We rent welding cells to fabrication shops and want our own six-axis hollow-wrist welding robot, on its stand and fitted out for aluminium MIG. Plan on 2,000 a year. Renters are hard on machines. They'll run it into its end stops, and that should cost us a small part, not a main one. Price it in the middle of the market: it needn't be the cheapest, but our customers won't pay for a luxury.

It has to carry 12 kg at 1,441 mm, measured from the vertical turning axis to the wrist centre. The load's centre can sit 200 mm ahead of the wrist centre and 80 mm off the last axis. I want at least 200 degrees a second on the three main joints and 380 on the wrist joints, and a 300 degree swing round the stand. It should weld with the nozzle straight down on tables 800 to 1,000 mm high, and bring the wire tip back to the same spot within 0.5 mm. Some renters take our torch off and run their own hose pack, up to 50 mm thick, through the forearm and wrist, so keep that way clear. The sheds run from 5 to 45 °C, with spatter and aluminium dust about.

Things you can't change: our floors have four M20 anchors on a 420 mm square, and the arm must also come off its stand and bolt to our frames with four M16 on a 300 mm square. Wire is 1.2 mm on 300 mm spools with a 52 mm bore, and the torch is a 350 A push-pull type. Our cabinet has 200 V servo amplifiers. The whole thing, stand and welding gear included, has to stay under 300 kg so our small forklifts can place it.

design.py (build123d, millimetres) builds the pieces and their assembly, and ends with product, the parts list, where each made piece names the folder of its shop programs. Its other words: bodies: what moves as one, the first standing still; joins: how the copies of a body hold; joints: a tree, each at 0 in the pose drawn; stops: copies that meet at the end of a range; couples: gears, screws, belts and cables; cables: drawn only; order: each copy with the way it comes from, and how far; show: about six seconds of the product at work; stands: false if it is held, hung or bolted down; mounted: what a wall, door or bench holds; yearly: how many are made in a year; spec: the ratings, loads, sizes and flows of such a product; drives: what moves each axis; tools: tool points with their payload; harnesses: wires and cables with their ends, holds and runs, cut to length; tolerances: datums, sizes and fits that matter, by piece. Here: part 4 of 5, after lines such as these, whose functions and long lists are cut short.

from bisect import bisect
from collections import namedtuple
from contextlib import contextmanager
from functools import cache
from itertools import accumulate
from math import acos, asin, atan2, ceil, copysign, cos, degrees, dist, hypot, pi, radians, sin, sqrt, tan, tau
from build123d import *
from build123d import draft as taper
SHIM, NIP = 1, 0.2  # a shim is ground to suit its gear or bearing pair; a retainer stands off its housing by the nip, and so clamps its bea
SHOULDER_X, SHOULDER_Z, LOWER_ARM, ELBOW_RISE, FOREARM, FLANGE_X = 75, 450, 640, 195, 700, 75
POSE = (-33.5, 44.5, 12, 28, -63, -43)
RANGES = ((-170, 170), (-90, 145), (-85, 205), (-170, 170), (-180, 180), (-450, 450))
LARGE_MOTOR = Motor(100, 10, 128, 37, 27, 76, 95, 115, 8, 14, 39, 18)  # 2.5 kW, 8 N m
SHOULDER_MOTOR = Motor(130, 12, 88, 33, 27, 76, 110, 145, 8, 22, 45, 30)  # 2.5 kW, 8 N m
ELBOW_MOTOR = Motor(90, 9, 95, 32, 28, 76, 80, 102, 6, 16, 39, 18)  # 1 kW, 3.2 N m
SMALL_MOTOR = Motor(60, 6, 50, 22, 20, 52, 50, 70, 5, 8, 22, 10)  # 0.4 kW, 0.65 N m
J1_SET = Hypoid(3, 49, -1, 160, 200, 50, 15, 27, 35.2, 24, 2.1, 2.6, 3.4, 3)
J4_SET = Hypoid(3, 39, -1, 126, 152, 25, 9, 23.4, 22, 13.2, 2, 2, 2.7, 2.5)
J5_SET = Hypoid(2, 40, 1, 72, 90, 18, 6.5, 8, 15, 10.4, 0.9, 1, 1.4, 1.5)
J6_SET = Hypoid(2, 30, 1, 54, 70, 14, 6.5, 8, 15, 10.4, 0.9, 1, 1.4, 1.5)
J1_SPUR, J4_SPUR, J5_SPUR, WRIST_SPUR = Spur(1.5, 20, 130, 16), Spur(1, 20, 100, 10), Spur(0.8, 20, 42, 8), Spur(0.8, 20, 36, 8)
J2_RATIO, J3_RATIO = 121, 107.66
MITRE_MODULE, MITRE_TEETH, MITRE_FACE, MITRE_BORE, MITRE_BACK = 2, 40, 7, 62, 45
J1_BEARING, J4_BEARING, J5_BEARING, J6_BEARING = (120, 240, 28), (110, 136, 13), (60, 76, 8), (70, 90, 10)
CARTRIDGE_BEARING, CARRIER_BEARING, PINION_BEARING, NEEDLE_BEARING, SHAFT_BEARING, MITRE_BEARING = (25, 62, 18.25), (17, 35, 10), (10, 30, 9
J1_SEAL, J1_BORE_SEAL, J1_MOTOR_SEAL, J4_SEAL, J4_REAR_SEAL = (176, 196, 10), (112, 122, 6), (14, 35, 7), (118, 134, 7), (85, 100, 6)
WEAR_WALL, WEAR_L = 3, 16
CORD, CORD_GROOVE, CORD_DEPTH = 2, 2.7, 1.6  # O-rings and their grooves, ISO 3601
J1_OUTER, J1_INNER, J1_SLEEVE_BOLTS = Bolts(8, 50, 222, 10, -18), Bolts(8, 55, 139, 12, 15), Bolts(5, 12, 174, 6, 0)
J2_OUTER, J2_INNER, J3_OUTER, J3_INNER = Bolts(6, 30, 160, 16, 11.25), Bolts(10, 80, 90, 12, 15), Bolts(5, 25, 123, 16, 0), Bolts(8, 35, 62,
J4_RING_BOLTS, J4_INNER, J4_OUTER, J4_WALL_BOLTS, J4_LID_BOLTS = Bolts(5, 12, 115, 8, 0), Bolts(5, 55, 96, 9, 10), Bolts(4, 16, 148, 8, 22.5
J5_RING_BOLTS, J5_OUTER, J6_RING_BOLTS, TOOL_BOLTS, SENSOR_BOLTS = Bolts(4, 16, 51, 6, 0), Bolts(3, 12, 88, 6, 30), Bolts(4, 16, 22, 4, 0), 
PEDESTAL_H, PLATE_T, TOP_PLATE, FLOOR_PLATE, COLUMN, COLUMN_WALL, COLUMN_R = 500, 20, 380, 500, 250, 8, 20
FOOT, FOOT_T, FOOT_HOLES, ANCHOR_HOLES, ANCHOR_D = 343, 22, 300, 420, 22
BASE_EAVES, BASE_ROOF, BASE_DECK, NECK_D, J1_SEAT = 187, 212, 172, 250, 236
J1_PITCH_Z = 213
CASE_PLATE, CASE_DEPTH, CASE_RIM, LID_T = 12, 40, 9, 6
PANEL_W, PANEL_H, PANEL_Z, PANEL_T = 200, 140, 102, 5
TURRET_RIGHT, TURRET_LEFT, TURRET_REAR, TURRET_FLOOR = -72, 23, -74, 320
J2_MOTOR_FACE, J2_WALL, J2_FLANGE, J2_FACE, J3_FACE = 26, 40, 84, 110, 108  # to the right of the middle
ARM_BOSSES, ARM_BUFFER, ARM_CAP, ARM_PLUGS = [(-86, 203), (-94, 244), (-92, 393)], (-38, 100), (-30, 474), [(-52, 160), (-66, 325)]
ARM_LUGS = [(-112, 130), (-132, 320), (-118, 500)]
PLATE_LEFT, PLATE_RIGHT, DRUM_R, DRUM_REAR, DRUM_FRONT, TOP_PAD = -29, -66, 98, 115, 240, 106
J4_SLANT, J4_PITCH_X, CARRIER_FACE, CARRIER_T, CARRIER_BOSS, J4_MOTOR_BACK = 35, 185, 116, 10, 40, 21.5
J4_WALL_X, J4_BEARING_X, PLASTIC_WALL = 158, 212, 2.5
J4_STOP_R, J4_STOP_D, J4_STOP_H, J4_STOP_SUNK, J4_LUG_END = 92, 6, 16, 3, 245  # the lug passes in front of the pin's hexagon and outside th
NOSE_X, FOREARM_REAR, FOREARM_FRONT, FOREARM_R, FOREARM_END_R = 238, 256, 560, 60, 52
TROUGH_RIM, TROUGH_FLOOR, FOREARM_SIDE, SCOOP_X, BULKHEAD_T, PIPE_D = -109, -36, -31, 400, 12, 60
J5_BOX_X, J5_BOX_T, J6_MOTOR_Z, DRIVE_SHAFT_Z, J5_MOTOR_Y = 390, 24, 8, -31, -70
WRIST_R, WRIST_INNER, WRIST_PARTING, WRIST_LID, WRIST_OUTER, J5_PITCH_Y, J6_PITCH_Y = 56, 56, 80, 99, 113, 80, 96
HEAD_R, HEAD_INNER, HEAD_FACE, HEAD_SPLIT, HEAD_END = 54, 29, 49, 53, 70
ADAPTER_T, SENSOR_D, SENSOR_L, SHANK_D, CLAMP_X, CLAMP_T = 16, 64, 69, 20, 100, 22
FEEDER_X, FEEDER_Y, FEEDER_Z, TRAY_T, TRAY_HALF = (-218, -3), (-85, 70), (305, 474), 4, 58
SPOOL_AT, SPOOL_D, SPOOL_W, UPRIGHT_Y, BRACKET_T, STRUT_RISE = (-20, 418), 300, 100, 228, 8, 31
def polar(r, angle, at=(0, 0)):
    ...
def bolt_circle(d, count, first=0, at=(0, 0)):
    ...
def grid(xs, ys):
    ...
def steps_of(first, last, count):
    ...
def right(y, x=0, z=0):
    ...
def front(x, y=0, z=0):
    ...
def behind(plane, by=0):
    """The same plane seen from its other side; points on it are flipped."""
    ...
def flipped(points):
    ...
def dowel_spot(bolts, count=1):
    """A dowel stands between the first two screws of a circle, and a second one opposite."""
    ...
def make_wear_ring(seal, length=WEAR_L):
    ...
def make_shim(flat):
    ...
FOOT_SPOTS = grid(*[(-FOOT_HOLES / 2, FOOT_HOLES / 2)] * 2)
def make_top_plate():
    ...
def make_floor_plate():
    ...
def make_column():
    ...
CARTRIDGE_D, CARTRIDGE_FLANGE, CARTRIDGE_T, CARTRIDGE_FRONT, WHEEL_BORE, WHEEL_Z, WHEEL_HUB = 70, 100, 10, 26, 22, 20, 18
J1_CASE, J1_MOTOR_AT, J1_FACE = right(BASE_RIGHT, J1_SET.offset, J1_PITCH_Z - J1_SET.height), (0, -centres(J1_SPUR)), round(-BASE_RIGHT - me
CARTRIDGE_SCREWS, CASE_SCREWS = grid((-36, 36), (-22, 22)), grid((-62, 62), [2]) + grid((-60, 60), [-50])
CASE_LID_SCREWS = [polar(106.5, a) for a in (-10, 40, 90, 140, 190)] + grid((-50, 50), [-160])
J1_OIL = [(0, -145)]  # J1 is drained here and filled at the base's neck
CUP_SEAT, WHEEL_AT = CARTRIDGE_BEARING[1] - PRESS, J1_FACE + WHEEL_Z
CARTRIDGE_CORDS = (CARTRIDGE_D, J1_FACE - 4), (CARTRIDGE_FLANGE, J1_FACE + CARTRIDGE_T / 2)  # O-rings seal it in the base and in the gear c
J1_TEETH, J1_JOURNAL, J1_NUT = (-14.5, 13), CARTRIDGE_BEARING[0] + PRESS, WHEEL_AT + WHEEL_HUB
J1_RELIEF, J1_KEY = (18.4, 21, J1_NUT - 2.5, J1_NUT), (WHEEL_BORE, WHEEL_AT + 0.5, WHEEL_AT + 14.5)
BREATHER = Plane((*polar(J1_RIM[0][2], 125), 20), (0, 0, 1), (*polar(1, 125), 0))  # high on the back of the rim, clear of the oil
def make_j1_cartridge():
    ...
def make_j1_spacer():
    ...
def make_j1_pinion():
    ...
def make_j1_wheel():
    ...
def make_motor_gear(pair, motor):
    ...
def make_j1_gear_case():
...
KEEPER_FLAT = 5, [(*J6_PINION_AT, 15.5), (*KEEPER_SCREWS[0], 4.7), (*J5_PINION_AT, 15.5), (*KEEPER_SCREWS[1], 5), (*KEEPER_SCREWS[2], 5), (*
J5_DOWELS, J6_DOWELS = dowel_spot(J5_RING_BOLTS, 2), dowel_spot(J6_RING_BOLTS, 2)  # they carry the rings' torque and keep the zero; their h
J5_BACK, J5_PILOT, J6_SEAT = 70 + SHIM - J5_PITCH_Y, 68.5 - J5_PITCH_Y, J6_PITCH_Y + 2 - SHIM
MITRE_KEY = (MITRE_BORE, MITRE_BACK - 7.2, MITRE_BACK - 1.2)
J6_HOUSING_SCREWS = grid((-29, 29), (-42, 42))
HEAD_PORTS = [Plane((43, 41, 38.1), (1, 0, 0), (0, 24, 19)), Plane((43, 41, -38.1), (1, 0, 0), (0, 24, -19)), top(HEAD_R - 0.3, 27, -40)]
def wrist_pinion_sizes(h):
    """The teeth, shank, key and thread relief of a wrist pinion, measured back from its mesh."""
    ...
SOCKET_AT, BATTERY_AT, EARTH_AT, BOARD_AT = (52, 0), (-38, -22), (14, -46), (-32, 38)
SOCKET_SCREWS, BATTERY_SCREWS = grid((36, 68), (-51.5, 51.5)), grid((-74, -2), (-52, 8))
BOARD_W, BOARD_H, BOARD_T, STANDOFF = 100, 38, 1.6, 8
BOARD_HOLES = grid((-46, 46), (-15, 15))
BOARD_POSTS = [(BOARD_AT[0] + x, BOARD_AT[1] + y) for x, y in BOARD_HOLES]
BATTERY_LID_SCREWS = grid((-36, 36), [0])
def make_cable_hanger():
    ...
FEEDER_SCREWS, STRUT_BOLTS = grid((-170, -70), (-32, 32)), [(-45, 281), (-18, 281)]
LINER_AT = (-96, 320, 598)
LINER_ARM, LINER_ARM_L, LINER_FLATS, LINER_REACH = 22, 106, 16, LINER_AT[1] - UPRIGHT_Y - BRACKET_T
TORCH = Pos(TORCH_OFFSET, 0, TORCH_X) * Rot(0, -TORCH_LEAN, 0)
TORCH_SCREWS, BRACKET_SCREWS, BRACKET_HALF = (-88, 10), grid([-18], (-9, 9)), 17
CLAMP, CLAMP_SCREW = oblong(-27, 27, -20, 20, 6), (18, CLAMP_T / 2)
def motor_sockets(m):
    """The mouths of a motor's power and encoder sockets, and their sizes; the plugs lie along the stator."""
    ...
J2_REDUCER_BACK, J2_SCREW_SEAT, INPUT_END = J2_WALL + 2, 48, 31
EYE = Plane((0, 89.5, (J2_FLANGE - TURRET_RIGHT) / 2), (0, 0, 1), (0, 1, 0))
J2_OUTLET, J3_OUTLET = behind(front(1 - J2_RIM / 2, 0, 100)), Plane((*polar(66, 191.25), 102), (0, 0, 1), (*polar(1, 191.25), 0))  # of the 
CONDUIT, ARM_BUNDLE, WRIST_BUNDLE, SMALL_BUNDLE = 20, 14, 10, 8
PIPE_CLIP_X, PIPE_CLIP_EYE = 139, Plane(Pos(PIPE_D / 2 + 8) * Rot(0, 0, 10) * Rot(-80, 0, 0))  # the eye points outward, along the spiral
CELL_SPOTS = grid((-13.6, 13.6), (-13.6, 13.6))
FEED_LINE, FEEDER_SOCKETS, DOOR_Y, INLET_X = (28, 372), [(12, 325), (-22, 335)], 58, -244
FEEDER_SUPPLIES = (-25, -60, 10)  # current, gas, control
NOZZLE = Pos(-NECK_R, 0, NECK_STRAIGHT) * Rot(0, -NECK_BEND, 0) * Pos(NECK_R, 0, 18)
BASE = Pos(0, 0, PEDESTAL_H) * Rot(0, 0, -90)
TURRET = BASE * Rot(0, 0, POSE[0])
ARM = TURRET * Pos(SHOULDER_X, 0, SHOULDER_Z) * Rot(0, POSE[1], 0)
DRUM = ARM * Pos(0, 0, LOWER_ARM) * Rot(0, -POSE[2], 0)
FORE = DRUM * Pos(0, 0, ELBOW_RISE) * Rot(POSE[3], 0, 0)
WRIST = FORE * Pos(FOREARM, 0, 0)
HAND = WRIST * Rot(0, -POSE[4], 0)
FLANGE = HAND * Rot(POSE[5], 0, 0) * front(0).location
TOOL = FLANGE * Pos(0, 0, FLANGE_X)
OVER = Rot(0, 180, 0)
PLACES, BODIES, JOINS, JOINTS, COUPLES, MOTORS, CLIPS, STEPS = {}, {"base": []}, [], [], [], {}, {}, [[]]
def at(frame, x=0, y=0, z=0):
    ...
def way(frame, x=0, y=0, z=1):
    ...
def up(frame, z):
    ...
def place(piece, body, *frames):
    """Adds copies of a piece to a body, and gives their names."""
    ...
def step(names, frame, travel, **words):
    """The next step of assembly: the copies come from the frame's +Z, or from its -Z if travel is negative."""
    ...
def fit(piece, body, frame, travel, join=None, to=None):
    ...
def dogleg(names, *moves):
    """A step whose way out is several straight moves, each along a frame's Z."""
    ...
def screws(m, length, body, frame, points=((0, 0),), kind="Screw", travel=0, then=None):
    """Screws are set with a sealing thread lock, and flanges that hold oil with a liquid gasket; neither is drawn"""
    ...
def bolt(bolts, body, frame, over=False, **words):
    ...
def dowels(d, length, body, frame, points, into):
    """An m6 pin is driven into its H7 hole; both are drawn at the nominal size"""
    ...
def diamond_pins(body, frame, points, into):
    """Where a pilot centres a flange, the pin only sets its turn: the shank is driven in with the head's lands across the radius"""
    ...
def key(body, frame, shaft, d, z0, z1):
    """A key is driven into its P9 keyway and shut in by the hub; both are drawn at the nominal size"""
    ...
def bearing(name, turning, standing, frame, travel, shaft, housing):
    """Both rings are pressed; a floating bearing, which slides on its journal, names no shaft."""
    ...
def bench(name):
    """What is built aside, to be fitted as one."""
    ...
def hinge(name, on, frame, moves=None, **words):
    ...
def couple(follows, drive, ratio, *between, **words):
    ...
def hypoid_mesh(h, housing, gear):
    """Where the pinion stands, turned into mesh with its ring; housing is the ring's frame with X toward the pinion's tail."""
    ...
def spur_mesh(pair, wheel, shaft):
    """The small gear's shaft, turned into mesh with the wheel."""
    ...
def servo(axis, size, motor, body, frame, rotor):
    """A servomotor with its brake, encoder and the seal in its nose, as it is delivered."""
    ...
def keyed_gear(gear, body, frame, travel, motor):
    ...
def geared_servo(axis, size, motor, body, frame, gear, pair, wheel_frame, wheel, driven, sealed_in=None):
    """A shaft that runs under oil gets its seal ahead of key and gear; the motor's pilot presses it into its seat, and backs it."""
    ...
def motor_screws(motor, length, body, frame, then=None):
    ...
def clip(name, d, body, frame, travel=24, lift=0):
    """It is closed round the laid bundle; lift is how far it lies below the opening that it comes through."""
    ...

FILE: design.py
def cable_entry(body, frame):
    CLIPS[body] = {"by": (copy := fit("Cable entry", body, frame, 12)), "at": at(frame, z=3), "along": way(frame), "after": copy}
    screws(5, 12, body, up(frame, 4), bolt_circle(ENTRY_SCREWS, 2))


def reducer_servo(axis, size, motor, body, frame, length, ratio):
    with bench(axis + " motor"):
        servo(axis, size, motor, body, frame, frame)
        fit(f"{axis} reducer input gear", f"{axis} rotor", frame, 40)
        screws(5, 40, f"{axis} rotor", up(frame, motor.reach + INPUT_END))
    step([f"@{axis} motor"], frame, -90)
    motor_screws(motor, length, body, frame)
    couple(f"{axis} rotor", axis, ratio, f"{axis} reducer input gear-1", f"{axis} reducer carrier-1", unit=True)


LINKS = ("base", "turret", "lower arm", "elbow", "forearm", "head", "flange")
J2_LINE, J3_LINE, J4_LINE, J5_LINE = TURRET * J2_AXIS.location, DRUM * right(0).location, DRUM * J4_AXIS.location, WRIST * right(0).location
for k, frame in enumerate((up(BASE, J1_SEAT + 14), up(J2_LINE, 57) * OVER, up(J3_LINE, 88), up(J4_LINE, 225), up(J5_LINE, 66), up(FLANGE, 55))):
    hinge(f"J{k + 1}", LINKS[k], frame, LINKS[k + 1], range=[end - POSE[k] for end in RANGES[k]])

# Base and J1
J1_GEAR = up(TURRET, J1_PITCH_Z) * OVER
J1_PINION = hypoid_mesh(J1_SET, BASE * Plane((0, 0, J1_PITCH_Z), (0, -1, 0), (0, 0, -1)).location, J1_GEAR)
CASE = BASE * J1_CASE.location
J1_MOTOR = CASE * Pos(*J1_MOTOR_AT) * Rot(0, 0, 180)
with bench("base"):
    fit("Base", "base", BASE, 50)
    with bench("J1 cartridge"):
        fit("J1 cartridge", "base", up(CASE, -J1_FACE), 40)
        for (bore, z), travel in zip(CARTRIDGE_CORDS, (-30, 30)):
            fit(f"O-ring {bore - 2 * CORD}", "base", up(CASE, z - J1_FACE), travel)
        bearing("Cartridge bearing", "J1 pinion", "base", up(J1_PINION, CARTRIDGE_FRONT), -30, "J1 pinion-1", "J1 cartridge-1")
        fit("J1 spacer", "J1 pinion", J1_PINION, 40)
        bearing("Cartridge bearing", "J1 pinion", "base", up(J1_PINION, WHEEL_AT - CARTRIDGE_BEARING[2]), 30, "J1 pinion-1", "J1 cartridge-1")
        fit("J1 pinion", "J1 pinion", J1_PINION, -130)
        key("J1 pinion", J1_PINION, "J1 pinion-1", *J1_KEY)
    step(["@J1 cartridge"], CASE, 120)
    screws(8, 25, "base", up(CASE, CARTRIDGE_T), CARTRIDGE_SCREWS)
    hinge("J1 pinion", "base", up(J1_PINION, CARTRIDGE_FRONT + CARTRIDGE_BEARING[2]))
    with bench("J1 bearing"):
        step(place("J1 bearing inner ring", "turret", up(TURRET, J1_SEAT)) + place("J1 bearing outer ring", "base", up(BASE, J1_SEAT)), BASE, 40)
        fit("J1 shim", "turret", up(J1_GEAR, J1_BACK - SHIM), 20)
        fit("J1 ring", "turret", J1_GEAR, 20, "press", "J1 bearing inner ring-1")
        fit("J1 bore seal", "turret", up(J1_GEAR, -18), 30, "press", "J1 ring-1")
    step(["@J1 bearing"], BASE, 80)
    couple("J1 pinion", "J1", -J1_SET.teeth / J1_SET.starts, "J1 pinion-1", "J1 ring-1")
    fit("J1 retainer", "base", up(BASE, J1_TOP), 40)
    fit("J1 stop", "base", up(BASE, J1_TOP + RETAINER_T - J1_STOP_T), 40)
    bolt(J1_OUTER, "base", up(BASE, J1_TOP + RETAINER_SEAT))
    fit("Grease nipple", "base", up(BASE, J1_TOP) * J1_NIPPLE.location, 12)
    fit("J1 seal", "base", up(BASE, J1_TOP + 23) * OVER, -20, "press", "J1 retainer-1")
    diamond_pins("turret", up(TURRET, J1_TOP), dowel_spot(J1_INNER), "J1 bearing inner ring-1")
    with bench("turret"):
        fit("Turret", "turret", TURRET, 60)
        fit("J1 wear ring", "turret", up(TURRET, COLLAR[4][1] - WEAR_L), -40, "glue", "Turret-1")
    step(["@turret"], TURRET, 60)
    bolt(J1_INNER, "turret", up(J1_GEAR, -12), travel=300)
    fit("J1 sleeve", "base", up(BASE, BASE_DECK), -250)
    bolt(J1_SLEEVE_BOLTS, "base", up(BASE, BASE_DECK - 6), over=True, travel=200)
    fit("Cable hanger", "base", BASE * Pos(0, HANGER_Y, HANGER_TOP) * Rot(180, 0, 0), 200)
    screws(5, 10, "base", up(BASE, HANGER_TOP - HANGER_T) * OVER, flipped(HANGER_SCREWS), travel=200)
    geared_servo("J1", "Large", LARGE_MOTOR, "base", J1_MOTOR, "J1 motor gear", J1_SPUR, J1_PINION, "J1 wheel-1", "J1 pinion", "J1 gear case-1")
    with bench("J1 gear case"):
        fit("J1 gear case", "base", CASE, 60)
        fit("Breather", "base", CASE * BREATHER.location, 12)
        step(["@J1 motor"], J1_MOTOR, -240)
        motor_screws(LARGE_MOTOR, 20, "base", J1_MOTOR)
    step(["@J1 gear case"], CASE, 260)
    screws(6, 22, "base", up(CASE, CASE_PLATE - 2), CASE_SCREWS)
    fit("J1 wheel", "J1 pinion", up(J1_PINION, WHEEL_AT), 50, "press", "J1 pinion-1")  # warmed, it slides on without force on the mesh
    fit("Locknut M20", "J1 pinion", up(J1_PINION, J1_NUT), 20)
    fit("J1 gear lid", "base", up(CASE, CASE_DEPTH), 30)
    screws(4, 16, "base", up(CASE, CASE_DEPTH + LID_T), CASE_LID_SCREWS)
    fit("Oil plug", "base", CASE * Pos(*J1_OIL[0], CASE_DEPTH + LID_T), 12)
    fit("Oil plug", "base", BASE * PANEL.location * Pos(*J1_FILLER, -FILLER_DEEP), 12)

# Pedestal
fit("Floor plate", "base", up(BASE, -PEDESTAL_H), 50)
fit("Column", "base", up(BASE, PLATE_T - PEDESTAL_H), 50, "weld", "Floor plate-1")  # MAG fillet welds
fit("Top plate", "base", up(BASE, -PLATE_T), 50, "weld", "Column-1")
step(["@base"], BASE, 50)
for piece, z, travel in (("Washer M16", FOOT_T, 6), ("Foot bolt", FOOT_T + 3, 72), ("Washer M16", -PLATE_T - 3, -30), ("Nut M16", -PLATE_T - 17.8, -30)):
    for x, y in FOOT_SPOTS:
        dogleg(place(piece, "base", BASE * Pos(x, y, z)), (BASE, travel), (BASE * Plane((0, 0, 0), z_dir=(x, y, 0)).location, 100))

# J2
ARM_HUB = ARM * right(0).location
J2_MOTOR = up(J2_LINE, J2_MOTOR_FACE) * Rot(0, 0, 180)
step(place("J2 reducer case", "turret", J2_LINE) + place("J2 reducer carrier", "lower arm", ARM_HUB), J2_LINE, 60)
bolt(J2_OUTER, "turret", up(J2_LINE, J2_FLANGE))
diamond_pins("lower arm", up(ARM_HUB, J2_FACE), dowel_spot(J2_INNER), "J2 reducer carrier-1")
step(place("Lower arm", "lower arm", ARM), ARM_HUB, 40)
bolt(J2_INNER, "lower arm", up(ARM_HUB, J2_SCREW_SEAT), over=True)
reducer_servo("J2", "Shoulder", SHOULDER_MOTOR, "turret", J2_MOTOR, 25, -J2_RATIO)
fit("Taper plug M10", "turret", TURRET * behind(right(-J2_MOTOR_FACE, *J2_GREASE)).location, 12)
fit("Taper plug M10", "lower arm", ARM_HUB * J2_OUTLET.location, 12)
fit("Eye bolt", "turret", J2_LINE * EYE.location * Rot(0, 0, 108), 20)
fit("Stop buffer", "lower arm", ARM_HUB * Pos(*ARM_BUFFER, BOSS_FACE) * OVER, 40)
fit("Blanking cap", "lower arm", ARM_HUB * Pos(*ARM_CAP, CAP_FLOOR) * OVER, 14, "press", "Lower arm-1")
for p, floor in zip(ARM_PLUGS, PLUG_FLOORS):
    fit("Core plug", "lower arm", ARM_HUB * Pos(*p, floor) * OVER, 12, "glue", "Lower arm-1")

# J3
J3_CASE, J3_MOTOR = ARM_HUB * Pos(*ELBOW), up(J3_LINE, -PLATE_LEFT)
step(place("J3 reducer case", "lower arm", J3_CASE) + place("J3 reducer carrier", "elbow", J3_LINE), J3_LINE, -30)
bolt(J3_OUTER, "lower arm", up(J3_CASE, 96), over=True)
with bench("elbow"):
    step(place("Elbow", "elbow", DRUM), J3_LINE, 30)
    diamond_pins("elbow", up(J3_LINE, 64), dowel_spot(J3_INNER, 2), "Elbow-1")
step(["@elbow"], J3_LINE, -30)
fit("J3 washer", "elbow", J3_WASHER := up(J3_MOTOR, J3_SCREW_SEAT - J3_WASHER_FLAT[0]), -30)
bolt(J3_INNER, "elbow", J3_WASHER, over=True)
fit("Taper plug M10", "elbow", DRUM * J3_GREASE.location, 12)
fit("Taper plug M6", "lower arm", J3_CASE * J3_OUTLET.location, 10)
fit("Stop buffer", "elbow", J3_LINE * Pos(J3_STOP_CIRCLE, 0, J3_BUFFER_FACE), 40)
fit("Port plate", "elbow", up(J3_LINE, -PLATE_RIGHT), 20)
screws(5, 12, "elbow", up(J3_LINE, PORT_PLATE_FLAT[0] - PLATE_RIGHT), PORT_PLATE_SCREWS)
step(place("Air port", "elbow", *[J3_LINE * Pos(*p, -PLATE_RIGHT) * OVER for p in AIR_PORTS]), J3_LINE, -12)
step(place("Nut M10", "elbow", *[J3_LINE * Pos(*p, PORT_PLATE_FLAT[0] - PLATE_RIGHT) for p in AIR_PORTS]), J3_LINE, 12)

# J4
FORE_AXIS, PLATE = FORE * front(0).location, DRUM * CARRIER.location
J4_GEAR, J4_MOTOR = up(FORE_AXIS, J4_PITCH_X) * OVER, PLATE * Pos(*J4_MOTOR_AT, CARRIER_T) * OVER
J4_PINION = hypoid_mesh(J4_SET, DRUM * Plane((J4_PITCH_X, 0, ELBOW_RISE), FLANK.z_dir, (-1, 0, 0)).location, J4_GEAR)
for x in (J4_BEARING_X, J4_BEARING_X + J4_BEARING[2]):
    bearing("J4 bearing", "forearm", "elbow", up(J4_LINE, x), 40, "J4 hub-1", "Elbow-1")
fit("J4 retainer", "elbow", J4_LINE, 20)
bolt(J4_OUTER, "elbow", up(J4_LINE, 246))
with bench("J4 hub"):
    fit("J4 hub", "forearm", FORE_AXIS, 40)
    fit("J4 shim", "forearm", up(J4_GEAR, -14), 70)
    fit("J4 ring", "forearm", J4_GEAR, 70)
    bolt(J4_RING_BOLTS, "forearm", up(J4_GEAR, -8))
    fit("J4 preload shim", "forearm", up(FORE_AXIS, J4_BEARING_X - SHIM), 40)
step(["@J4 hub"], J4_LINE, -140)  # a tube backs the inner rings from the front
with bench("J4 carrier"):
    fit("J4 carrier", "elbow", PLATE, 40)
    bearing("Carrier bearing", "J4 pinion", "elbow", up(J4_PINION, J4_FACE + 1), -20, "J4 pinion-1", "J4 carrier-1")
    fit("J4 pinion", "J4 pinion", J4_PINION, -50)  # a tube backs the inner ring through the empty outer seat
    bearing("Carrier bearing", "J4 pinion", "elbow", up(J4_PINION, J4_FACE + 17), 30, "J4 pinion-1", "J4 carrier-1")
    fit("Locknut M15", "J4 pinion", up(J4_PINION, J4_FACE + 27), 20)
    fit("Bearing cap", "elbow", PLATE * Pos(*J4_PINION_AT, CARRIER_BOSS - 5), 10, "press", "J4 carrier-1")
step(["@J4 carrier"], J4_PINION, 3 * J4_SET.lead, lead=J4_SET.hand * J4_SET.lead, at=at(J4_PINION))
dowels(6, 16, "elbow", PLATE, CARRIER_DOWELS, "Elbow-1")
screws(5, 20, "elbow", up(PLATE, CARRIER_T), CARRIER_SCREWS)
geared_servo("J4", "Small", SMALL_MOTOR, "elbow", J4_MOTOR, "J4 motor gear", J4_SPUR, J4_PINION, "J4 pinion-1", "J4 pinion")
step(["@J4 motor"], PLATE, 60)
motor_screws(SMALL_MOTOR, 14, "elbow", J4_MOTOR)
reducer_servo("J3", "Elbow", ELBOW_MOTOR, "elbow", J3_MOTOR, 20, J3_RATIO - 1)
hinge("J4 pinion", "elbow", up(J4_PINION, J4_FACE + 14))
couple("J4 pinion", "J4", -J4_SET.teeth / J4_SET.starts, "J4 pinion-1", "J4 ring-1")
fit("J4 seal", "elbow", up(J4_LINE, 250) * OVER, -20, "press", "J4 retainer-1")
fit("Oil plug", "elbow", DRUM * Pos(*J4_OIL, ELBOW_RISE + TOP_PAD - 46), 30)
fit("Oil plug", "elbow", J3_LINE * Pos(*J4_DRAIN, -J4_DRAIN_Y), 20)
fit("Taper plug M10", "elbow", J4_LINE * Pos(*WHEEL_DRAIN, DRUM_FRONT), 12)
fit("J4 stop pin", "elbow", J4_LINE * Pos(J4_STOP_R, 0, DRUM_FRONT - J4_STOP_SUNK), 40)
dowels(6, 16, "forearm", up(FORE_AXIS, NOSE_X), dowel_spot(J4_INNER), "J4 hub-1")
with bench("forearm"):
    fit("Forearm", "forearm", FORE, 40)
    fit("J4 wear ring", "forearm", up(FORE_AXIS, NOSE_X), -20, "glue", "Forearm-1")
step(["@forearm"], FORE_AXIS, 40)
bolt(J4_INNER, "forearm", up(FORE_AXIS, 193), over=True)
with bench("J4 partition"):
    fit("J4 partition", "elbow", J4_LINE, 20)
    fit("J4 rear seal", "elbow", up(J4_LINE, J4_WALL_X - 6), 20, "press", "J4 partition-1")
step(["@J4 partition"], J4_LINE, -60)
bolt(J4_WALL_BOLTS, "elbow", up(J4_LINE, J4_WALL_X - 8), over=True)

# Wrist motors
HEAD_HUB = HAND * right(0).location
MITRE = HEAD_HUB * Rot(0, 0, 180 / MITRE_TEETH - POSE[5])
J5_GEAR, J6_GEAR = up(HEAD_HUB, J5_PITCH_Y), up(MITRE, J6_PITCH_Y) * OVER
J5_PINION, J6_PINION = hypoid_mesh(J5_SET, up(J5_LINE, J5_PITCH_Y) * Rot(0, 0, 180), J5_GEAR), hypoid_mesh(J6_SET, up(J5_LINE, J6_PITCH_Y) * OVER, J6_GEAR)
SHAFT = spur_mesh(WRIST_SPUR, J5_PINION, FORE_AXIS * Pos(*DRIVE_SHAFT_AT))
J5_MOTOR, J6_MOTOR = [FORE_AXIS * Pos(*p, x) * Rot(0, 0, 180) for p, x in ((J5_MOTOR_AT, J5_BOX_X), (J6_MOTOR_AT, BULKHEAD_X))]
SIDE = FORE * right(0).location
geared_servo("J6", "Small", SMALL_MOTOR, "forearm", J6_MOTOR, "Wrist motor gear", WRIST_SPUR, J6_PINION, "Wrist wheel-2", "J6 pinion")
dogleg(["@J6 motor"], (FORE_AXIS, -23.5), (SIDE, 100))
motor_screws(SMALL_MOTOR, 16, "forearm", J6_MOTOR, (SIDE, 100))
geared_servo("J5", "Small", SMALL_MOTOR, "forearm", J5_MOTOR, "Wrist motor gear", J5_SPUR, SHAFT, "J5 wheel-1", "J5 shaft")
with bench("drive shaft"):
    fit("Drive shaft", "J5 shaft", SHAFT, 20)
    key("J5 shaft", SHAFT, "Drive shaft-1", *DRIVE_SHAFT_KEYS[0])
    fit("J5 wheel", "J5 shaft", up(SHAFT, SHAFT_WHEEL_X), -20, "press", "Drive shaft-1")
    bearing("Shaft bearing", "J5 shaft", "forearm", up(SHAFT, J5_BOX_X + 6), -10, "Drive shaft-1", "J5 gear box-1")
with bench("J5 gear box"):
    fit("J5 gear box", "forearm", up(FORE_AXIS, J5_BOX_X), 20)
    step(["@drive shaft"], FORE_AXIS, 30)
    step(["@J5 motor"], FORE_AXIS, -30)
    motor_screws(SMALL_MOTOR, 16, "forearm", J5_MOTOR)
    fit("J5 box lid", "forearm", up(FORE_AXIS, J5_BOX_X + J5_BOX_T), 170)
    screws(3, 10, "forearm", up(FORE_AXIS, J5_BOX_X + J5_BOX_T + J5_BOX_LID_FLAT[0]), J5_LID_SCREWS)
    fit("Shaft seal", "forearm", FORE_AXIS * Pos(*DRIVE_SHAFT_AT, J5_BOX_X + J5_BOX_T + J5_BOX_LID_FLAT[0]) * OVER, -170, "press", "J5 box lid-1")
    fit("Taper plug M6", "forearm", SIDE * Pos(*J5_BOX_FILLER, 102), 10)
dogleg(["@J5 gear box"], (FORE_AXIS, -27.5), (SIDE, 100))
step(place("Fitted screw", "forearm", *[SIDE * Pos(*p, 93) for p in J5_BOX_FITTED]), SIDE, 72)
screws(6, 65, "forearm", up(SIDE, 93), J5_BOX_SCREW)
fit("Shaft seal", "forearm", FORE_AXIS * Pos(*DRIVE_SHAFT_AT, FOREARM_FRONT - 11), 30, "press", "Forearm-1")
bearing("Shaft bearing", "J5 shaft", "forearm", up(SHAFT, FOREARM_FRONT - 6), 25, None, "Forearm-1")
key("J5 shaft", SHAFT, "Drive shaft-1", *DRIVE_SHAFT_KEYS[1])
keyed_gear("Wrist motor gear", "J5 shaft", up(SHAFT, FOREARM_FRONT + SMALL_MOTOR.gear + 0.3) * Rot(180, 0, 0), -20, SMALL_MOTOR)
hinge("J5 shaft", "forearm", up(SHAFT, FOREARM_FRONT - 3))
couple("J5 shaft", "J5 pinion", WRIST_SPUR.large / WRIST_SPUR.small, "Wrist motor gear-3", "Wrist wheel-1")
dowels(6, 16, "forearm", up(FORE_AXIS, FOREARM_FRONT + 0.5), WRIST_DOWELS, "Forearm-1")

# Wrist
for name, h, frame in (("J5 pinion", J5_SET, J5_PINION), ("J6 pinion", J6_SET, J6_PINION)):
    _, shank, keyed, relief = wrist_pinion_sizes(h)
    with bench(name):
        fit(name, name, frame, 20)
        for k in range(2):
            bearing("Pinion bearing", name, "forearm", up(frame, shank[2][1] + k * PINION_BEARING[2]), 40, name + "-1", "Wrist gearcase-1")
        fit("Locknut M10", name, up(frame, relief[3]), 20)
        key(name, frame, name + "-1", *keyed)
    hinge(name, "forearm", up(frame, shank[2][1] + PINION_BEARING[2]))
with bench("J5 retainer"):
    fit("J5 retainer", "forearm", J5_LINE, 20)
    fit("J5 seal", "forearm", up(J5_LINE, WRIST_INNER), -10, "press", "J5 retainer-1")
with bench("wrist"):
    fit("Wrist gearcase", "forearm", WRIST, 20)
    for p in WRIST_PINIONS:
        fit("Needle bearing", "forearm", FORE_AXIS * Pos(*p, FOREARM_FRONT + PINION_BORE - NEEDLE_BEARING[2]), -90, "press", "Wrist gearcase-1")
    bearing("J5 bearing", "head", "forearm", up(J5_LINE, 62), -30, "J5 hub-1", "Wrist gearcase-1")
    step(["@J5 retainer"], J5_LINE, -20)
    bolt(J5_OUTER, "forearm", up(J5_LINE, WRIST_INNER + 0.2), over=True, kind="Flat screw")
    fit("J5 hub", "head", HEAD_HUB, -30)
    bearing("Mitre bearing", "J6 shaft", "head", up(HEAD_HUB, 47), -20, "Mitre shaft-1", "J5 hub-1")
    fit("Mitre shaft", "J6 shaft", MITRE, -70)  # a tube backs the inner ring through the empty outer seat
    bearing("Mitre bearing", "J6 shaft", "head", up(HEAD_HUB, 61), 50, "Mitre shaft-1", "J5 hub-1")
    dowels(4, 10, "head", up(HEAD_HUB, 68), J5_DOWELS, "J5 hub-1")
    fit("J5 shim", "head", up(J5_GEAR, J5_BACK - SHIM), 40)
    fit("J5 ring", "head", J5_GEAR, 40)
    bolt(J5_RING_BOLTS, "head", up(J5_GEAR, -4))
    step(["@J5 pinion"], J5_PINION, 120, lead=J5_SET.lead, at=at(J5_PINION))
    step(["@J6 pinion"], J6_PINION, 130)
    fit("Mitre shim", "J6 shaft", up(MITRE, MITRE_BACK - SHIM), -20)
    key("J6 shaft", MITRE, "Mitre shaft-1", *MITRE_KEY)
    fit("Mitre gear", "J6 shaft", MITRE, -20, "press", "Mitre shaft-1")
    fit("Mitre spacer", "J6 shaft", MITRE, 40)
    dowels(4, 10, "J6 shaft", up(MITRE, J6_SEAT), J6_DOWELS, "Mitre shaft-1")
    fit("J6 shim", "J6 shaft", up(MITRE, J6_SEAT), 20)
    fit("J6 ring", "J6 shaft", J6_GEAR, -20)
    bolt(J6_RING_BOLTS, "J6 shaft", up(MITRE, J6_PITCH_Y + 6.8), kind="Flat screw")
    fit("Wrist lid", "forearm", up(J5_LINE, WRIST_LID), 20)
    screws(3, 12, "forearm", up(J5_LINE, WRIST_LID + 6), WRIST_LID_SCREWS)
    fit("Oil plug", "forearm", J5_LINE * Pos(*WRIST_OIL, WRIST_LID + 11.5), 12)
    for p in WRIST_PINIONS:
        fit("Pinion shim", "forearm", FORE_AXIS * Pos(*p, FOREARM_FRONT + PAIR_REAR - SHIM), -30)
    fit("Bearing keeper", "forearm", KEEPER := up(FORE_AXIS, FOREARM_FRONT + PAIR_REAR - SHIM - KEEPER_FLAT[0]), -30)
    screws(4, 16, "forearm", up(KEEPER, 0.2) * OVER, flipped(KEEPER_SCREWS), kind="Flat screw")
    for name, h, frame in (("J5 pinion", J5_SET, J5_PINION), ("J6 pinion", J6_SET, J6_PINION)):
        fit("Wrist wheel", name, up(frame, wrist_pinion_sizes(h)[2][1] - 1), 20, "press", name + "-1")
step(["@wrist"], FORE_AXIS, 30)
screws(5, 20, "forearm", up(FORE_AXIS, FOREARM_FRONT + 10), WRIST_SCREWS)
screws(5, 20, "forearm", up(FORE_AXIS, BULKHEAD_X) * OVER, flipped(WRIST_BACK_SCREWS))
step(place("Wrist head", "head", HAND), HEAD_HUB, -30)
screws(4, 22, "head", up(HEAD_HUB, HEAD_INNER + 4) * OVER, flipped(HEAD_SCREWS))
J6_LINE = HAND * front(0).location
fit("J6 bore seal", "head", up(J6_LINE, 27.5), 30, "press", "Wrist head-1")
for plane in HEAD_PORTS:
    fit("Taper plug M10", "head", HAND * plane.location, 10)
with bench("tool flange"):
    fit("Tool flange", "flange", FLANGE, 50)
    dowels(4, 10, "flange", TOOL, dowel_spot(TOOL_BOLTS), "Tool flange-1")
with bench("flange"):
    fit("J6 housing", "head", J6_LINE, 20)
    bearing("J6 bearing", "flange", "head", up(J6_LINE, 50), -20, "Tool flange-1", "J6 housing-1")
    fit("J6 seal", "head", up(J6_LINE, 69) * OVER, -12, "press", "J6 housing-1")
    step(["@tool flange"], FLANGE, 50)
    fit("Locknut M68", "flange", up(FLANGE, MITRE_BACK + 0.3), -30)
    fit("Mitre shim", "flange", up(FLANGE, MITRE_BACK - SHIM), -25)
    key("flange", FLANGE, "Tool flange-1", *MITRE_KEY)
    fit("Mitre gear", "flange", FLANGE, -20, "press", "Tool flange-1")
step(["@flange"], J6_LINE, 30)
screws(4, 20, "head", up(J6_LINE, HEAD_END - 5), J6_HOUSING_SCREWS)
hinge("J6 shaft", "head", up(HEAD_HUB, 57))
couple("J5 pinion", "J5", J5_SET.teeth / J5_SET.starts, "J5 pinion-1", "J5 ring-1")
couple("J6 shaft", "J6", -1, "Mitre gear-1", "Mitre gear-2")
couple("J6 pinion", "J6 shaft", -J6_SET.teeth / J6_SET.starts, "J6 pinion-1", "J6 ring-1")

# The wiring is laid before clips, cable entries and the pipe narrow its way, so that its plugs pass.
for name, d, z, lift in zip(("base", "J2 base"), (ARM_BUNDLE, SMALL_BUNDLE), HANGER_CLIPS, (40, 0)):
    clip(name, d, "base", BASE * Plane((HANGER_X, HANGER_Y, z), (0, 1, 0), (-1, 0, 0)).location, 160, lift)

clip("shaft", ARM_BUNDLE, "turret", TURRET * SHAFT_CLIP.location, 160)
clip("neck", ARM_BUNDLE, "turret", TURRET * NECK_CLIP.location)
clip("J2 turret", SMALL_BUNDLE, "turret", TURRET * J2_CLIP.location)
cable_entry("turret", TURRET * right(TURRET_RIGHT, *TURRET_ENTRY).location)
for k, (p, turn) in enumerate(zip(ARM_LUGS, (100, 90, 92))):
    clip(f"arm {k + 1}", CONDUIT, "lower arm", ARM_HUB * Pos(*p, LUG_FACE) * Rot(0, 0, turn))
cable_entry("elbow", J3_LINE * Pos(*ELBOW_ENTRY, -PLATE_RIGHT) * Rot(0, 0, 45))
for k, (x, y, z) in enumerate(FOREARM_CLIPS):
    clip(f"forearm {k + 1}", SMALL_BUNDLE, "forearm", SIDE * Pos(x, z, -y) * Rot(0, 0, 180), 80)
BOND = FORE * FOREARM_EARTH.location
BOND_SCREW = screws(5, 10, "forearm", BOND, travel=80)[0]
for name, frame in (("J3 grommet", J3_MOTOR * OVER * J3_GROMMET), ("J4 grommet", up(PLATE, CARRIER_T) * J4_GROMMET)):
    CLIPS[name] = {"by": fit("Cover grommet", "elbow", frame, 20), "at": at(frame, z=GROMMET_Z), "along": way(frame, 0, 1, 0)}
WRIST_LINE = DRUM * Pos(*WRIST_LINE_HOLE, 72)
CLIPS["wrist grommet"] = {"by": fit("Wrist grommet", "elbow", WRIST_LINE, -24, "press", "Elbow-1"), "at": at(WRIST_LINE, z=7), "along": way(WRIST_LINE)}
fit("Forearm pipe", "forearm", FORE_AXIS, -300, "press", "Forearm-1")
PIPE_CLIP = up(FORE_AXIS, PIPE_CLIP_X) * Rot(0, 0, 30)
CLIPS["pipe"] = {"by": fit("Pipe clip", "forearm", PIPE_CLIP, -40, "clamp", "Forearm pipe-1"), "at": at(PIPE_CLIP * PIPE_CLIP_EYE.location), "along": way(PIPE_CLIP * PIPE_CLIP_EYE.location), "after": "Pipe clip-1"}
fit("V-ring", "forearm", up(FORE_AXIS, DRUM_REAR), -20, "press", "Forearm pipe-1")

# Connector panel and covers
REAR = BASE * PANEL.location
BOARD = REAR * Pos(*BOARD_AT, -STANDOFF) * OVER
with bench("panel"):
    fit("Connector panel", "base", REAR, 20)
    fit("Base socket", "base", REAR * Pos(*SOCKET_AT, PANEL_T), 30)
    screws(4, 8, "base", up(REAR, PANEL_T + 4), SOCKET_SCREWS)
    fit("Battery box", "base", REAR * Pos(*BATTERY_AT, PANEL_T), 60)
    screws(4, 8, "base", up(REAR, PANEL_T + 3), BATTERY_SCREWS)
    step(place("Standoff", "base", *[REAR * Pos(*p) * OVER for p in BOARD_POSTS]), REAR, -10)
    fit("Encoder board", "base", BOARD, 60)
    screws(3, 6, "base", up(BOARD, BOARD_T), BOARD_HOLES)
    EARTH_SCREW = screws(5, 6, "base", REAR * Pos(*EARTH_AT) * OVER)[0]
step(["@panel"], REAR, 80)
screws(6, 16, "base", up(REAR, PANEL_T), PANEL_SCREWS)
step(place("Cell", "base", *[REAR * Pos(*BATTERY_AT) * Pos(*p, PANEL_T - 47) for p in CELL_SPOTS]), REAR, 60)
fit("Battery lid", "base", REAR * Pos(*BATTERY_AT, PANEL_T + 3), 20)
screws(4, 12, "base", REAR * Pos(*BATTERY_AT, PANEL_T + 8), BATTERY_LID_SCREWS)
step(place("Shoulder cover", "turret", TURRET), J2_LINE, -220)
for plane in COVER_SCREWS:
    fit("Cover collar", "turret", TURRET * plane.location, 10)
    screws(4, 12, "turret", up(TURRET * plane.location, 1))
dogleg(place("J3 cover", "elbow", J3_MOTOR * OVER), (J3_MOTOR, -120), (J4_LINE, -30), (J3_MOTOR, -120))
screws(4, 10, "elbow", up(J3_MOTOR * OVER, PLASTIC_WALL), flipped(J3_COVER_SCREWS), travel=14, then=(J4_LINE, 120))
fit("J4 cover", "elbow", up(PLATE, CARRIER_T), 110)
screws(4, 8, "elbow", up(PLATE, CARRIER_T + PLASTIC_WALL), J4_COVER_SCREWS, travel=70)
fit("Forearm gasket", "forearm", up(SIDE, -TROUGH_RIM), 20)
fit("Forearm cover", "forearm", up(SIDE, GASKET_GAP - TROUGH_RIM), 20)
screws(4, 12, "forearm", up(SIDE, GASKET_GAP + PLASTIC_WALL - TROUGH_RIM), FOREARM_COVER_SCREWS)
fit("Elbow lid", "elbow", up(J4_LINE, DRUM_REAR - 2), -20)
bolt(J4_LID_BOLTS, "elbow", up(J4_LINE, DRUM_REAR - 2), over=True)

# Wire feeder and spool
BACK, STRUT_FACE = DRUM * behind(front(DRUM_REAR)).location, DRUM * right(TRAY_HALF - TRAY_T).location
step(place("Feeder tray", "elbow", up(DRUM, FEEDER_Z[0]) * Rot(180, 0, 0)), BACK, 20)
screws(6, 16, "elbow", up(BACK, 2 + TRAY_T), flipped(TRAY_SCREWS))
step(place("Feeder strut", "elbow", STRUT_FACE), BACK, 20)
screws(6, 12, "elbow", up(BACK, TRAY_T), flipped([STRUT_SCREW]))
screws(6, 16, "elbow", up(STRUT_FACE, -TRAY_T) * OVER, flipped(STRUT_BOLTS))
step(place("Nut M6", "elbow", *[STRUT_FACE * Pos(*p, TRAY_T) for p in STRUT_BOLTS]), STRUT_FACE, 12)
step([place(piece, "elbow", DRUM)[0] for piece in ("Feeder", "Feeder door", "Feeder window")], DRUM, 30)
screws(6, 12, "elbow", up(DRUM, FEEDER_Z[0] - TRAY_T) * Rot(180, 0, 0), FEEDER_SCREWS, travel=60)
fit("Liner fitting", "elbow", DRUM * behind(front(INLET_X, *FEED_LINE)).location, 50)
fit("Hose plug", "elbow", DRUM * front(FEEDER_X[1], *FEED_LINE).location, 25)
fit("Signal plug", "elbow", SIGNAL_PLUG := DRUM * Plane((292, -68, 362), z_dir=(2, -3, 1)).location, 20)  # it hangs on the spare signal cable
SPOOL, STRUTS = TURRET * behind(right(UPRIGHT_Y + BRACKET_T, *SPOOL_AT)).location, TURRET * front(TURRET_REAR - BRACKET_T).location
with bench("spool bracket"):
    fit("Spool upright", "turret", TURRET * right(UPRIGHT_Y + BRACKET_T).location, 20)
    for z in STRUT_HEIGHTS:
        fit("Spool strut", "turret", STRUTS * Pos(0, z), 20, "weld", "Spool upright-1")
    fit("Liner arm", "turret", LINER := TURRET * behind(right(UPRIGHT_Y + BRACKET_T, *LINER_AT[::2])).location, 20)
    screws(10, 30, "turret", up(LINER, -BRACKET_T) * OVER)
step(["@spool bracket"], STRUTS, -60)
screws(8, 20, "turret", STRUTS * OVER, flipped(grid(STRUT_SCREWS, STRUT_HEIGHTS)))
fit("Spool case", "turret", SPOOL, 20)
step(place("Spool axle", "turret", SPOOL) + place("Spool hub", "spool", SPOOL), SPOOL, 20)
screws(10, 30, "turret", up(SPOOL, -BRACKET_T) * OVER)
step(place("Wire spool", "spool", up(SPOOL, 14)) + place("Wire coil", "spool", up(SPOOL, 18)), SPOOL, 120)
fit("Spool nut", "spool", up(SPOOL, 14 + SPOOL_W), 12)
fit("Spool lid", "turret", SPOOL, 130, "snap", "Spool case-1")
fit("Liner fitting", "turret", TURRET * Pos(*LINER_AT) * Pos(0, 0, LINER_FLATS / 2), 50)
screws(5, 20, "turret", up(LINER, LINER_REACH + 6 + 20))
hinge("spool", "turret", up(SPOOL, 60), holds_by=["Spool axle-1", "Spool hub-1"])

# Torch
GUN = TOOL * TORCH
fit("Tool adapter", "flange", TOOL, 20)
bolt(TOOL_BOLTS, "flange", up(TOOL, ADAPTER_T - 6))
step(place("Collision sensor", "flange", up(TOOL, ADAPTER_T)) + place("Sensor boot", "flange", up(TOOL, ADAPTER_T)), TOOL, 20)
bolt(SENSOR_BOLTS, "flange", up(TOOL, ADAPTER_T + 6))
fit("Torch clamp", "flange", up(TOOL, CLAMP_X), 30, "clamp", "Sensor boot-1")
screws(6, 30, "flange", up(TOOL, CLAMP_X) * behind(right(13.5, *CLAMP_SCREW)).location)
fit("Torch bracket", "flange", TOOL, 20)
screws(6, 40, "flange", up(TOOL, 150), BRACKET_SCREWS)
step([place(piece, "flange", GUN)[0] for piece in ("Torch body", "Torch band", "Torch collar", "Torch neck", "Torch nut")] + place("Gas nozzle", "flange", GUN * NOZZLE), GUN * front(0).location, 20)
screws(6, 20, "flange", GUN * behind(front(-34)).location, grid([0], TORCH_SCREWS))

# ---------------------------------------------------------------- wiring
ENCODER_CORES = (("+5V", "red {} mm2", 0.2), ("GND", "black {} mm2", 0.2), ("VB", "orange", 0.01), ("SD{}_P", "white", 0.02), ("SD{}_N", "blue", 0.02), ("PE", "grey", 0))  # the last is the screen's drain wire
ENCODER_CABLE, WRIST_ENCODER_CABLE = ("6x0.14", 4.4, 0.14), ("4x0.14+2x0.25", 4.6, 0.25)  # cores, diameter and the supply pair's size, which is heavier on the long way to J5 and J6
PHASES = {"J1": ("AWG16", 11), "J2": ("AWG16", 11), "J3": ("AWG18", 5), "J4": ("AWG24", 2.5), "J5": ("AWG24", 2.5), "J6": ("AWG24", 2.5)}
POLES = (("U", "brown"), ("V", "black"), ("W", "grey"), ("PE", "green-yellow"), ("BRAKE+", "red"), ("BRAKE-", "blue"))
INSERT = REAR * Pos(*SOCKET_AT, -16)


def led(frame, *points):
    return [at(frame, *p) for p in points]


def looped(frame, *points):
    """A lead that is wound into a loop by hand."""
    curve = Edge.make_spline([Vector(p) for p in points])
    return led(frame, *[tuple(curve @ (k / 4 / len(points))) for k in range(4 * len(points) + 1)])


def insert(first_row, pins, across=6):
    """Rows of cage-clamp contacts on the back of the base socket."""
    places = {str(k + 1): ((k % across - (across - 1) / 2) * 30 / across, 36 - 8 * (first_row + k // across)) for k in range(pins)}
    middle = [sum(v) / pins for v in zip(*places.values())]
    return {"on": "Base socket-1", "by": "spring", "at": at(INSERT, *middle), "out": way(INSERT, z=-1), "pins": {k: at(INSERT, *p) for k, p in places.items()}}


def motor_harness(name, axes, first_row, holds, runs, bond=None):
    """Power, brake and encoder lines from the connector panel to the motors of these axes; the single wires are PTFE type E, for 600 V."""
    ends, wires, cables = {"socket": insert(first_row, 6 * len(axes) + bool(bond))}, [], []
    if bond:
        ends["bond"] = bond
        wires.append(["PE", f"socket.{6 * len(axes) + 1}", "bond.1", "AWG16 PTFE flex green-yellow", 0])
    for k, axis in enumerate(axes):
        (parts, motor, frame), (size, amps) = MOTORS[axis], PHASES[axis]
        plugs = ("M17 6", "M12 8") if motor.square > 60 else ("Mini-Fit 2x3", "Micro-Fit 2x3")
        for end, part, plug, (x, y, z, wide) in zip(("power", "encoder"), parts[2:], plugs, motor_sockets(motor)):
            mouth = frame * (Pos(x, max(-1, 2 * y - 2), z - wide / 2) * Rot(-90, 0, 0) if axis == "J2" else Pos(x, y, z))  # J2's sockets look down
            ends[f"{axis} {end}"] = {"on": part, "by": plug, "at": at(mouth), "out": way(mouth), "row": way(mouth, 0, 1, 0), "keyed": "by its length and label"}
        ends[f"{axis} board"] = {"board": "Encoder board-1", "ref": axis, "keyed": "by its label"}
        wires += [[net if net == "PE" else f"{axis} {net}", f"socket.{6 * k + pin + 1}", f"{axis} power.{pin + 1}", f"{size if pin < 4 else 'AWG24'} PTFE flex {colour}", (amps, amps, amps, 0, 0.6, 0.6)[pin]]
                  for pin, (net, colour) in enumerate(POLES)]
        cores, d, supply = WRIST_ENCODER_CABLE if axis in ("J5", "J6") else ENCODER_CABLE
        cables.append({"kind": f"{cores} screened twisted-pair torsion robot cable", "d": d, "from": f"{axis} board", "to": f"{axis} encoder",
                       "cores": [[net.format(axis[1]), str(pin + 1), str(pin + 1), colour.format(supply), load] for pin, (net, colour, load) in enumerate(ENCODER_CORES)]})
    return {"name": name, "after": "@flange", "ends": ends, "holds": holds, "runs": runs, "wires": wires, "cables": cables}


def breakout(frame, point, along, **words):
    return {"at": at(frame, *point), "along": way(frame, *along), **words}


def sleeved(*via, cover="sleeve"):
    return {"via": list(via), "cover": cover}


def tied(*via):
    return sleeved(*via, cover="ties")


def in_conduit(*via):
    return sleeved(*via, cover="conduit 16")


# The wrist's lines are clamped to the pipe, and so turn with the hub that they pass through; behind it they lie like a clock spring, which J4 winds and unwinds.
J4_SPIRAL = led(FORE, *[(x, *polar(r, angle)) for x, r, angle in zip(*[steps_of(*ends, 19) for ends in ((DRUM_REAR + 8, PIPE_CLIP_X - 2), (63, 43), (-58, 712))])])
THROUGH_HUB = led(FORE, *[(x, *polar((PIPE_D + WRIST_BUNDLE) / 2, angle)) for x, angle in ((160, 85), (210, 130), (262, 148))])
SIGNALS = ["+5V", "GND"] * 2 + [f"SD{k}_{side}" for k in range(1, 7) for side in "PN"]
# The leads behind the panel lie in loops, so that it can be drawn 150 out and laid aside. Through J1 the arm's lines have no sleeve, so that each
# twists by itself, from the floor of the base to the top of the turret; among them a lead of its own bonds the forearm and wrist to earth.
HARNESSES = [
    motor_harness("J1", ["J1"], 8, {"fork": breakout(BASE, (-75, -70, 90), (1, 0, 0))},
                  [tied("socket", 260, *led(BASE, (-95, -50, 40), (-85, -85, 15), (-115, -100, 55)), "fork", 90, "J1 power"),
                   ["J1 board", 280, *led(BASE, (-70, -20, 150), (-70, -95, 150), (-110, -95, 120)), "fork", 120, "J1 encoder"]]),
    motor_harness("J2", ["J2"], 7, {"gather": breakout(BASE, (-84, 45, 122), (0, 1, 0)), "base": CLIPS["J2 base"], "turret": CLIPS["J2 turret"]},
                  [["socket", 145, "gather"], ["J2 board", 69, "gather"], tied("gather", 270, *led(BASE, (-80, 100, 140), (-20, 120, 150), (10, 105, 135)), "base"),
                   sleeved("base", 340, *led(BASE, (-10, 10, 190)), *led(TURRET, (10, -10, 280)), "turret"),
                   ["turret", 125, *led(TURRET, (-40, 98, 340)), "J2 power"], ["turret", 135, *led(TURRET, (-42, 105, 335)), "J2 encoder"]]),
    motor_harness("Arm", ["J3", "J4", "J5", "J6"], 2,
                  {"gather": breakout(BASE, (-92, 76, 146), (0, 1, 0)), **{name: hold for name, hold in CLIPS.items() if not name.startswith("J2")}},
                  [["socket", 180, *led(BASE, (-88, -20, 146)), "gather"], *[[f"J{k + 3} board", length, "gather"] for k, length in enumerate((85, 73, 62, 55))],
                   tied("gather", 270, *led(BASE, (-118, 112, 100), (-105, 115, 35)), "base"),
                   ["base", 485, *led(BASE, (-38, 5, 110)), *led(TURRET, (-30, 0, 340)), "shaft"],
                   sleeved("shaft", 275, *led(TURRET, (-30, 36, 512), (-44, 76, 380)), "neck", 175, *led(TURRET, (30, 30, 340)), "turret"),
                   in_conduit("turret", 580, *led(TURRET, (24, -190, 335), (27, -250, 380), (20, -250, 460)), "arm 1"), in_conduit("arm 1", 200, "arm 2", 186, "arm 3"),
                   in_conduit("arm 3", 565, *led(ARM, (-70, -215, 610), (30, -260, 690)), *led(DRUM, (140, -200, 44)), "elbow"),
                   sleeved("elbow", 83, "J3 grommet"), ["J3 grommet", 95, "J3 power"], ["J3 grommet", 125, "J3 encoder"],
                   sleeved("elbow", 163, *led(DRUM, (180, 30, 32)), "J4 grommet"), ["J4 grommet", 50, "J4 power"], ["J4 grommet", 85, "J4 encoder"],
                   sleeved("elbow", 119, "wrist grommet"), sleeved("wrist grommet", 790, *J4_SPIRAL, "pipe"),
                   sleeved("pipe", 225, *THROUGH_HUB, "forearm 1"),
                   ["forearm 1", 128, *led(FORE, (345, -62, 34), (374, -92, 24)), "J5 power"], ["forearm 1", 178, *led(FORE, (340, -66, 32), (378, -106, 12), (355, -106, -22)), "J5 encoder"],
                   tied("forearm 1", 152, *led(FORE, (340, -72, 42), (395, -108, 40)), "forearm 2"),
                   ["forearm 2", 125, *led(FORE, (490, -106, 42), (524, -106, 32)), "J6 power"], ["forearm 2", 205, *led(FORE, (495, -106, 46), (524, -104, 22), (500, -106, -2)), "J6 encoder"],
                   ["forearm 1", 95, *led(FORE, (345, -50, 22), (374, -46, 24)), "bond"]],
                  {"on": BOND_SCREW, "by": "ring M5", "at": at(BOND), "out": way(BOND, 1, -0.3, 0), "row": way(BOND)}),
    {"name": "Signal link", "after": "Encoder board-1", "ends": {"socket": insert(0, 16, 8), "board": {"board": "Encoder board-1", "ref": "J7"}}, "runs": [{"via": ["socket", 60, "board"], "cover": "twisted"}],
     "wires": [[net, f"socket.{k + 1}", f"board.{k + 1}", "AWG24 " + (("red", "black"), ("white", "blue"))[k > 3][k % 2], 0.02 if k > 3 else 0.6] for k, net in enumerate(SIGNALS)]},
    {"name": "Battery lead", "after": "Encoder board-1", "runs": [["cells", 35, "board"]], "wires": [["BAT", "cells.1", "board.1", "AWG24 red", 0.05], ["GND", "cells.2", "board.2", "AWG24 black", 0.05]],
     "ends": {"cells": {"on": "Battery box-1", "by": "lead", "at": at(REAR * Pos(*BATTERY_AT), -20, 29.5, -42), "out": way(REAR, 0, 1, 0)}, "board": {"board": "Encoder board-1", "ref": "J8"}}},
    {"name": "Earth lead", "after": EARTH_SCREW, "runs": [["socket", 73, "stud"]], "wires": [["PE", "socket.1", "stud.1", "2.5 mm2 green-yellow"]],
     "ends": {"socket": insert(9, 1, 1), "stud": {"on": EARTH_SCREW, "by": "ring M5", "at": at(REAR, *EARTH_AT), "out": way(REAR, 0, 1, 0)}}},
    {"name": "Sensor lead", "runs": [{"via": ["sensor", 153, *looped(TOOL, (70, -22, 52), (76, -8, 33), (54, 4, 32), (44, 10, 54), (56, 6, 76)), "torch"], "cover": "grey sleeve", "dressed": True}],
     "ends": {"sensor": {"on": "Collision sensor-1", "by": "lead", "at": at(TOOL, *polar(48, -20), ADAPTER_T + 42), "out": way(TOOL, *polar(1, -20), 0)},
              "torch": {"on": "Torch body-1", "by": "M8 3", "at": at(GUN, -23.2, 0, -120), "out": way(GUN, -1, 0, 0)}},
     "wires": [["+24V", "torch.1", "sensor.1", "AWG24 flex brown", 0.02], ["COLLISION", "torch.3", "sensor.2", "AWG24 flex blue", 0.02]]},
    {"name": "Torch signal lead", "runs": [{"via": ["hose", 422, *looped(DRUM, (104, -49, 372), (62, -42, 418), (22, 9, 430), (20, 68, 392), (50, 85, 340), (84, 50, 326)), "feeder"], "cover": "grey sleeve", "dressed": True}],
     "ends": {"hose": {"on": "Hose plug-1", "by": "lead", "at": at(DRUM, 120, FEED_LINE[0] - 24, FEED_LINE[1] - 9), "out": way(DRUM, 0, -1, -0.4)},
              "feeder": {"on": "Feeder-1", "by": "M12 5", "at": at(DRUM, FEEDER_X[1] + 4, *FEEDER_SOCKETS[0]), "out": way(DRUM, 1, 0, 0)}},
     "wires": [[net, f"feeder.{k + 1}", f"hose.{k + 1}", f"AWG22 flex {colour}", amps] for k, (net, colour, amps) in enumerate((("+24V", "brown", 0.02), ("COLLISION", "blue", 0.02), ("PULL+", "red", 1.5), ("PULL-", "black", 1.5)))]},
    {"name": "Spare signal cable", "cables": [{"kind": "4x0.25 control cable", "d": 5, "from": "feeder", "to": "spare", "amps": 0.1}],
     "holds": {name: {"by": "tape", "on": "Hose plug-1", "at": at(DRUM, 124, *polar(28, angle, FEED_LINE)), "along": way(DRUM, 1, 0, 0)} for name, angle in (("out", -100), ("back", -65), ("tail", -35))},
     "runs": [["feeder", 98, "out", 290, *led(DRUM, (180, 2, 324), (232, -42, 284), (244, -40, 312), (190, 24, 340)), "back", 190, *led(DRUM, (80, 56, 346), (64, 64, 380), (94, 60, 396), (98, 58, 366)), "tail",
               218, *led(DRUM, (190, 46, 348), (244, -10, 352)), "spare"]],
     "ends": {"feeder": {"on": "Feeder-1", "by": "M12 4", "at": at(DRUM, FEEDER_X[1] + 4, *FEEDER_SOCKETS[1]), "out": way(DRUM, 1, 0, 0)},
              "spare": {"on": "Signal plug-1", "by": "solder", "at": at(SIGNAL_PLUG), "out": way(SIGNAL_PLUG, z=-1)}}},
]


def line(d, finish, *points):
    """A hose or liner of the welding set through points (body, frame, place), along its own course."""
    places = [Vector(at(frame, *p)) for _, frame, p in points]
    return {"d": d, "finish": finish, "through": [[body, list(p), list((places[min(k + 1, len(places) - 1)] - places[max(k - 1, 0)]).normalized())] for k, ((body, _, _), p) in enumerate(zip(points, places))]}


def on(body, frame, *points):
    return [(body, frame, p) for p in points]


def supply(d, finish, y, by):
    return line(d, finish, *on("elbow", DRUM, (FEEDER_X[0] - 16, y, 335), (-262, y, 332), (-330, y - 60, 250), (-240, -200 - by, 60)), *on("lower arm", ARM, (-85, -222 - by, 450), (-52, -218 - by, 314)),
                *on("turret", TURRET, (90, -272 - by, 520), (58, -272 - by, 345)), *on("base", BASE, (-60, -300 - by, -95), (-110, -360 - by, 40 - PEDESTAL_H), (-240, -420 - by, d / 2 - PEDESTAL_H)))


# Torch hose, wire liner, welding current, gas and feeder control: bought ready-made, and drawn without their cores and the slack that a cell gives them
CABLES = [line(38, "black rubber", *on("flange", GUN, (0, 0, -160), (0, 0, -185)), *on("forearm", FORE, (657, 118, -51), (637, 102, 45)),
               *on("elbow", DRUM, (583, 5, 365), (494, -32, 428), (393, -34, 460), (313, -15, 451), (245, 9, 404), (175, 26, 372), (FEEDER_X[1] + 138, *FEED_LINE))),
          line(9, "black rubber", *on("elbow", DRUM, (INLET_X - 130, *FEED_LINE), (-392, *FEED_LINE), (-452, 34, 356), (-517, 50, 328)),
               *on("turret", TURRET, (136, 122, 1424), (2, 232, 1260), (-83, 301, 1037), (*LINER_AT[:2], 800), (*LINER_AT[:2], LINER_AT[2] + LINER_FLATS / 2 + 130))),
          *[supply(d, finish, y, by) for y, (d, finish, by) in zip(FEEDER_SUPPLIES, ((16, "black rubber", 0), (10, "#1f4f8f plastic", 14), (8, "black rubber", -13)))]]


def copies(piece, part):
    return [part.moved(frame) for frame in PLACES[piece]]


if __name__ == "__main__":
    assembly = Compound(children=[
        *copies("Floor plate", make_floor_plate()),  # Floor plate
        *copies("Column", make_column()),  # Column
        *copies("Top plate", make_top_plate()),  # Top plate
        *copies("Base", make_base()),  # Base
        *copies("J1 ring", make_j1_ring()),  # J1 ring
        *copies("J1 shim", make_shim(J1_SHIM)),  # J1 shim
        *copies("J1 retainer", make_j1_retainer()),  # J1 retainer
        *copies("J1 stop", make_j1_stop()),  # J1 stop
        *copies("J1 sleeve", make_j1_sleeve()),  # J1 sleeve
        *copies("Cable hanger", make_cable_hanger()),  # Cable hanger
        *copies("Turret", make_turret()),  # Turret
        *copies("J1 wear ring", make_wear_ring(J1_SEAL)),  # J1 wear ring
        *copies("Shoulder cover", make_shoulder_cover()),  # Shoulder cover
        *copies("J1 cartridge", make_j1_cartridge()),  # J1 cartridge
        *copies("J1 pinion", make_j1_pinion()),  # J1 pinion
        *copies("J1 spacer", make_j1_spacer()),  # J1 spacer
        *copies("J1 wheel", make_j1_wheel()),  # J1 wheel
        *copies("J1 motor gear", make_motor_gear(J1_SPUR, LARGE_MOTOR)),  # J1 motor gear
        *copies("J1 gear case", make_j1_gear_case()),  # J1 gear case
        *copies("J1 gear lid", make_j1_gear_lid()),  # J1 gear lid
        *copies("Lower arm", make_lower_arm()),  # Lower arm
        *copies("Elbow", make_elbow()),  # Elbow
        *copies("J3 washer", make_j3_washer()),  # J3 washer
        *copies("J3 cover", make_j3_cover()),  # J3 cover
        *copies("J4 cover", make_j4_cover()),  # J4 cover
        *copies("J4 carrier", make_j4_carrier()),  # J4 carrier
        *copies("J4 ring", make_j4_ring()),  # J4 ring
        *copies("J4 shim", make_shim(J4_SHIM)),  # J4 shim
        *copies("J4 pinion", make_j4_pinion()),  # J4 pinion
        *copies("J4 motor gear", make_motor_gear(J4_SPUR, SMALL_MOTOR)),  # J4 motor gear
        *copies("J4 hub", make_j4_hub()),  # J4 hub
        *copies("J4 preload shim", make_shim(J4_PRELOAD_SHIM)),  # J4 preload shim

        *copies("J4 retainer", make_j4_retainer()),  # J4 retainer
        *copies("J4 partition", make_j4_partition()),  # J4 partition
